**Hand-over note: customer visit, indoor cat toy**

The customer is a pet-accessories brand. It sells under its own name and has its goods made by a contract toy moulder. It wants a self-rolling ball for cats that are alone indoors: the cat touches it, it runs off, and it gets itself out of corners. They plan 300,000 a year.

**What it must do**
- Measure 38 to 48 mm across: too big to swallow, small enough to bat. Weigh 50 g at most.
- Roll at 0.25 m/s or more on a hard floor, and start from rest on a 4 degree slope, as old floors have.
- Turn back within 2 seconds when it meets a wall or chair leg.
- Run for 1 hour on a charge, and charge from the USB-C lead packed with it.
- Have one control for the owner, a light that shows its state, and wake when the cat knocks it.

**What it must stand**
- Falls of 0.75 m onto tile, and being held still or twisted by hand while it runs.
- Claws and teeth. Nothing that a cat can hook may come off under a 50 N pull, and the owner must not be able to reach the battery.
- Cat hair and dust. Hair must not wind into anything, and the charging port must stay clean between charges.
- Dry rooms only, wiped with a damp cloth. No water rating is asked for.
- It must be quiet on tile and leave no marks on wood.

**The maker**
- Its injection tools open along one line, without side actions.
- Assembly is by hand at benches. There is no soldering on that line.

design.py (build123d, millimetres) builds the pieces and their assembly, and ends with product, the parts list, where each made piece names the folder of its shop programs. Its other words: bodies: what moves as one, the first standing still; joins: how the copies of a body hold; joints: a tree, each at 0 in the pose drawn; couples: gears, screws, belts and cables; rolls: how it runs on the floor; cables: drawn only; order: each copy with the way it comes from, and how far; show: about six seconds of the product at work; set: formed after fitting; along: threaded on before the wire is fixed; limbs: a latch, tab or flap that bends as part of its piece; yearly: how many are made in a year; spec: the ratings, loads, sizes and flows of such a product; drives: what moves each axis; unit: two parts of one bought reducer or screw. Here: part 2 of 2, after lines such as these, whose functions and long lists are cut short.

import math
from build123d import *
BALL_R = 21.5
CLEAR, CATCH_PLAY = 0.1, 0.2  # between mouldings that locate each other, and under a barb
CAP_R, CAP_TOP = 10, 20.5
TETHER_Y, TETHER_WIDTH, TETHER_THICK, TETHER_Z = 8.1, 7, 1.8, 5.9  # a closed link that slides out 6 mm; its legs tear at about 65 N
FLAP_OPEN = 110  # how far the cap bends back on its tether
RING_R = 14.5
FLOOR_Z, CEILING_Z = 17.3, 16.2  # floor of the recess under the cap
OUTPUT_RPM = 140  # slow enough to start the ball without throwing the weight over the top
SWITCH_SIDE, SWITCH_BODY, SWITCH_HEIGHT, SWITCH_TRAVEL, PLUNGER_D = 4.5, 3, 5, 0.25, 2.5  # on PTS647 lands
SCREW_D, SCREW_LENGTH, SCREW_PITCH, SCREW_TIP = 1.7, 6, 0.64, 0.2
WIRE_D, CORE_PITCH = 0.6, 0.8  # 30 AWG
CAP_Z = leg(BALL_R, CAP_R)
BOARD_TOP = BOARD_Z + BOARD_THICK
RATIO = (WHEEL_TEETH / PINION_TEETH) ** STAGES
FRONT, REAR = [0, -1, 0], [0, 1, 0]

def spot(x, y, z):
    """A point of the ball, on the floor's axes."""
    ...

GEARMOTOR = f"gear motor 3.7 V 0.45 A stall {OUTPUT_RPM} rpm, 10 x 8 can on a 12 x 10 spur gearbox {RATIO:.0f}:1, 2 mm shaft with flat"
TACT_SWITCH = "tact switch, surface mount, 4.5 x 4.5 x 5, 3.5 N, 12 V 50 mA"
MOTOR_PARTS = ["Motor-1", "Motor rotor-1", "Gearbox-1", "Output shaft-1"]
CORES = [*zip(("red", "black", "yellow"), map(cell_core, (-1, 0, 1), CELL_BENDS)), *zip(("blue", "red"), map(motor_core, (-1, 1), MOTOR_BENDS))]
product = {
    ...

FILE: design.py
    "pieces": {
        "Skin": {"folder": "skin", "material": "silicone", "finish": "#86d3d2 plastic"},
        "Button cap": {"folder": "button_cap", "material": "silicone", "finish": "#86d3d2 plastic"},
        "Light ring": {"folder": "light_ring", "material": "PC", "finish": "#c8fff8 translucent plastic"},
        "Front half": {"folder": "front_half", "material": "ABS", "finish": "white plastic"},
        "Rear half": {"folder": "rear_half", "material": "ABS", "finish": "white plastic"},
        "Frame": {"folder": "frame", "material": "ABS", "finish": "dark grey plastic"},
        "Carrier": {"folder": "carrier", "material": "acetal (POM)", "finish": "#ece6d2 plastic", "set": True},
        "Star wheel": {"folder": "star_wheel", "material": "PA6", "finish": "black plastic"},
        "Weight": {"folder": "weight", "material": "zinc", "finish": "zinc"},
        "Board": {"folder": "board", "material": "FR4", "finish": "green plastic"},
        "Cell liner": {"folder": "cell_liner", "material": "PET", "finish": "#d9a520 plastic"},
        "Cell pad": {"folder": "cell_pad", "material": "foam", "finish": "black foam"},
        "Motor": {"bought": GEARMOTOR, "material": "steel", "finish": "zinc steel", "grams": 2.4},
        "Motor rotor": {"bought": GEARMOTOR, "material": "steel", "finish": "copper", "grams": 0.9},
        "Gearbox": {"bought": GEARMOTOR, "material": "brass", "finish": "brass", "grams": 1.7},
        "Output shaft": {"bought": GEARMOTOR, "material": "steel", "finish": "steel", "grams": 0.2},
        "Cell": {"bought": "lithium polymer cell 501225, 3.7 V 90 mAh, 5C, with protection board and 10k NTC thermistor", "finish": "aluminium", "grams": 2.5},
        "Tact switch": {"bought": TACT_SWITCH, "finish": "steel", "grams": 0.1},
        "Switch plunger": {"bought": TACT_SWITCH, "finish": "black plastic", "grams": 0.02},
        "USB socket": {"bought": "USB-C receptacle GT-USB-7051A, upright, 5 mm high, 5 V 3 A", "material": "stainless steel 304", "finish": "steel", "grams": 0.4},
        "Vibration switch": {"bought": "ball vibration switch, surface mount 1806, 12 V 5 mA", "finish": "brass", "grams": 0.05},
        "Cell socket": {"bought": "JST ACH socket BM03B, 2 A", "finish": "white plastic", "grams": 0.04},
        "Cell plug": {"bought": "JST ACH plug ACHR-03V, 2 A", "finish": "black plastic", "grams": 0.03},
        "Motor socket": {"bought": "JST ACH socket BM02B, 2 A", "finish": "white plastic", "grams": 0.03},
        "Motor plug": {"bought": "JST ACH plug ACHR-02V, 2 A", "finish": "black plastic", "grams": 0.02},
        "Screw": {"bought": f"thread-forming screw for plastics {SCREW_D} x {SCREW_LENGTH}, pan head, cross recess, blunt end", "material": "steel", "finish": "zinc steel", "grams": 0.15,
                  "threads": [{"male": True, "d": SCREW_D, "pitch": -SCREW_PITCH, "from": [0, 0, 0], "to": [0, 0, -SCREW_LENGTH]}]},
    },
    "bodies": {
        "pendulum": ["Weight-1", "Carrier-1", "Star wheel-1", "Output shaft-1"],
        "shell": ["Skin-1", "Button cap-1", "Light ring-1", "Front half-1", "Rear half-1", "Frame-1", "Motor-1", "Gearbox-1", "Cell-1", "Cell liner-1", "Cell liner-2", "Cell pad-1", "Board-1",
                  "Tact switch-1", "USB socket-1", "Vibration switch-1", "Cell socket-1", "Cell plug-1", "Motor socket-1", "Motor plug-1", "Screw-1", "Screw-2", "Screw-3"],
        "rotor": ["Motor rotor-1"],
        "plunger": ["Switch plunger-1"],
    },
    "joins": [
        ["Star wheel-1", "Output shaft-1", "press"],  # on two crush ribs and the flat
        ["Carrier-1", "Weight-1", "stake"],
        ["Motor-1", "Frame-1", "press"],  # in six crush ribs, keyed by its flats, and shut in between the sleeve's end and the rear half's pip
        ["Light ring-1", "Front half-1", "glue"],  # solvent cement on spigot and shoulder
        ["Rear half-1", "Front half-1", "glue"],  # solvent cement in the lap, which the hooks hold shut while it sets
        ["Rear half-1", "Front half-1", "snap"],
        ["Skin-1", "Rear half-1", "press"],  # stretched over both halves, keyed in the hooks' pockets and tucked under the ring
        ["Button cap-1", "Light ring-1", "snap"],  # a dust cover, and no water seal
        ["Cell liner-1", "Frame-1", "glue"],
        ["Cell liner-1", "Cell-1", "glue"],
        ["Cell liner-2", "Cell-1", "glue"],
        ["Cell pad-1", "Cell liner-2", "glue"],
        ["Cell pad-1", "Board-1", "glue"],  # keeps the board on blade and dowel until the screws are in
        *[[part, "Board-1", "solder"] for part in ("Tact switch-1", "USB socket-1", "Vibration switch-1", "Cell socket-1", "Motor socket-1")],
        # The plugs latch by friction, and a finger nail lifts them out
        ["Cell plug-1", "Cell socket-1", "press"],
        ["Motor plug-1", "Motor socket-1", "press"],
    ],
    "joints": [
        {"name": "drive", "type": "hinge", "on": "pendulum", "moves": "shell", "at": spot(0, 0, 0), "axis": REAR},
        {"name": "motor", "type": "hinge", "on": "shell", "moves": "rotor", "at": spot(0, 0, 0), "axis": REAR},
        {"name": "button", "type": "slide", "on": "shell", "moves": "plunger", "at": spot(0, 0, BOARD_TOP + SWITCH_HEIGHT), "axis": REAR, "range": [0, SWITCH_TRAVEL]},
    ],
    # The tether slides out until its bar meets the ring's tongue, and bends in an arc
    "limbs": [{"name": "flap", "of": "Button cap-1", "box": [[-RING_R, -RING_R, FLOOR_Z - CLEAR], [RING_R, RING_R, BALL_R]],
               "at": spot(0, CAP_R, CAP_Z), "axis": [-1, 0, 0], "range": [0, FLAP_OPEN]}],
    "couples": [{"follows": "motor", "drive": "drive", "ratio": -RATIO, "between": ["Motor rotor-1", "Gearbox-1"], "unit": True}],
    # The weight's 1.4 mN m is all that the drive can put on the floor: 1.1 m/s2, or from rest, over the ribs, a slope of 5 degrees.
    # The ball runs at 0.31 m/s. The gearmotor would stall at about 50 mN m; the clutch sets the peak.
    "drives": [{"joint": "drive", "by": ["Gearbox-1", "Output shaft-1"], "rated": 0.005, "peak": 0.01, "speed": 6 * OUTPUT_RPM, "brake": False}],
    "rolls": {"along": [1, 0, 0], "wheels": [["drive", "Skin-1"]], "driven_by": "drive"},
    # Rails: VBUS, 5 V 0.1 A from the USB-C socket, feeds the BQ21040 charger (80 mA), the red LED and a divider that the controller reads.
    #   VBAT, 3.0 to 4.2 V from the protected cell (0.45 A for the motor's start), comes by the red and black cores and the three-pole plug (2 A);
    #   it feeds the ATtiny416 controller, its three LEDs (5 mA each) and the bridge.
    # Motor: 60 mA running, 0.45 A stalled, from the DRV8837 H-bridge (1.8 A) by the red and blue cores and the two-pole plug (2 A).
    #   It has no encoder and no brake; the bridge shorts it to stop it. A 0.47 ohm shunt gives its current to the controller's converter.
    #   The pulse width is held to a mean of 3.7 V, and rises over 1 s at each start, about one swing of the weight, so the weight stays down.
    # Obstacles: a blocked ball lifts its weight over the top, and the current swings by about 10 mA each way, 2.3 times a second.
    #   A free ball's weight rocks at half that rate. At two swings within 0.65 s, and otherwise at random times, the controller shorts the motor for 0.5 s and starts it the other way.
    # Inputs: the tact switch and the vibration switch sit on the board, each on a pin of the controller; a press counts after 50 ms;
    #   the cell's thermistor reaches the charger by the yellow core.
    # Stop: a press of the button, the timeout, a cell down to 3.2 V or VBUS puts the bridge to sleep; the cell's protection is the backup.
    #   The controller's program is loaded through the test pads; only these settings of it are part of this design.
    "cables": [{"d": WIRE_D, "finish": f"{colour} plastic", "through": [["shell", spot(*point)] for point in way]} for colour, way in CORES],
    "order": [
        {"group": "board", "steps": [
            {"put": ["Board-1"]},
            {"put": ["Tact switch-1", "Switch plunger-1"], "from": FRONT, "travel": 10},
            {"put": ["USB socket-1", "Vibration switch-1"], "from": FRONT, "travel": 10},
            {"put": ["Cell socket-1", "Motor socket-1"], "from": FRONT, "travel": 10}]},
        {"group": "cell", "steps": [
            {"put": ["Cell-1"]},
            {"put": ["Cell liner-1"], "from": REAR, "travel": 10},
            {"put": ["Cell liner-2"], "from": FRONT, "travel": 10},
            {"put": ["Cell pad-1"], "from": FRONT, "travel": 10}]},
        {"group": "gearmotor", "steps": [{"put": MOTOR_PARTS}, {"put": ["Star wheel-1"], "from": REAR, "travel": 10}]},
        {"group": "drive", "steps": [
            {"put": ["Frame-1"]},
            # The motor's plug drops through the open sleeve and the deck first, and its lead is laid in the groove
            {"put": ["@gearmotor"], "from": REAR, "travel": 20},
            {"put": ["@cell"], "from": FRONT, "travel": 15},
            {"put": ["@board"], "from": FRONT, "travel": 15},
            # Each lead is laid in its notch, and its plug pressed in from above
            {"put": ["Cell plug-1", "Motor plug-1"], "from": FRONT, "travel": 4}]},
        # The tether goes down the keyhole's inner half, outward onto the tongue, and home
        {"group": "ring", "steps": [{"put": ["Light ring-1"]}, {"put": ["Button cap-1"], "path": [[0, -3, 0], [0, 0, -TETHER_THICK], [0, -12, 0]]}]},
        {"group": "pendulum", "steps": [{"put": ["Carrier-1"]}, {"put": ["Weight-1"], "from": FRONT, "travel": 20}]},
        {"put": ["Front half-1"]},
        {"put": ["@ring"], "from": FRONT, "travel": 15},
        {"put": ["@drive"], "from": REAR, "travel": 30},
        {"put": ["Screw-1", "Screw-2", "Screw-3"], "from": REAR, "travel": 35},
        {"put": ["@pendulum"], "from": REAR, "travel": 30},
        {"put": ["Rear half-1"], "from": REAR, "travel": 30},
        # A fixture's fingers spread the skin's mouth over the ball and let its lip close under the ring
        {"put": ["Skin-1"], "from": REAR, "travel": 45},
    ],
    "show": [
        {"move": {"flap": FLAP_OPEN}, "seconds": 1.1},
        {"move": {"flap": 0}, "seconds": 0.8},
        {"move": {"button": SWITCH_TRAVEL}, "seconds": 0.2},
        {"move": {"button": 0}, "light": True, "seconds": 0.2},
        {"move": {"drive": 360}, "seconds": 1.5},
        {"move": {"drive": -90}, "seconds": 1.9},
        {"move": {"drive": 0}, "seconds": 0.6},
    ],
    "spec": {"size": [2 * BALL_R, BALL_R + CAP_TOP, 2 * BALL_R], "grams": 45, "volts": 3.7, "watts": 0.3, "run_hours": 1},
}
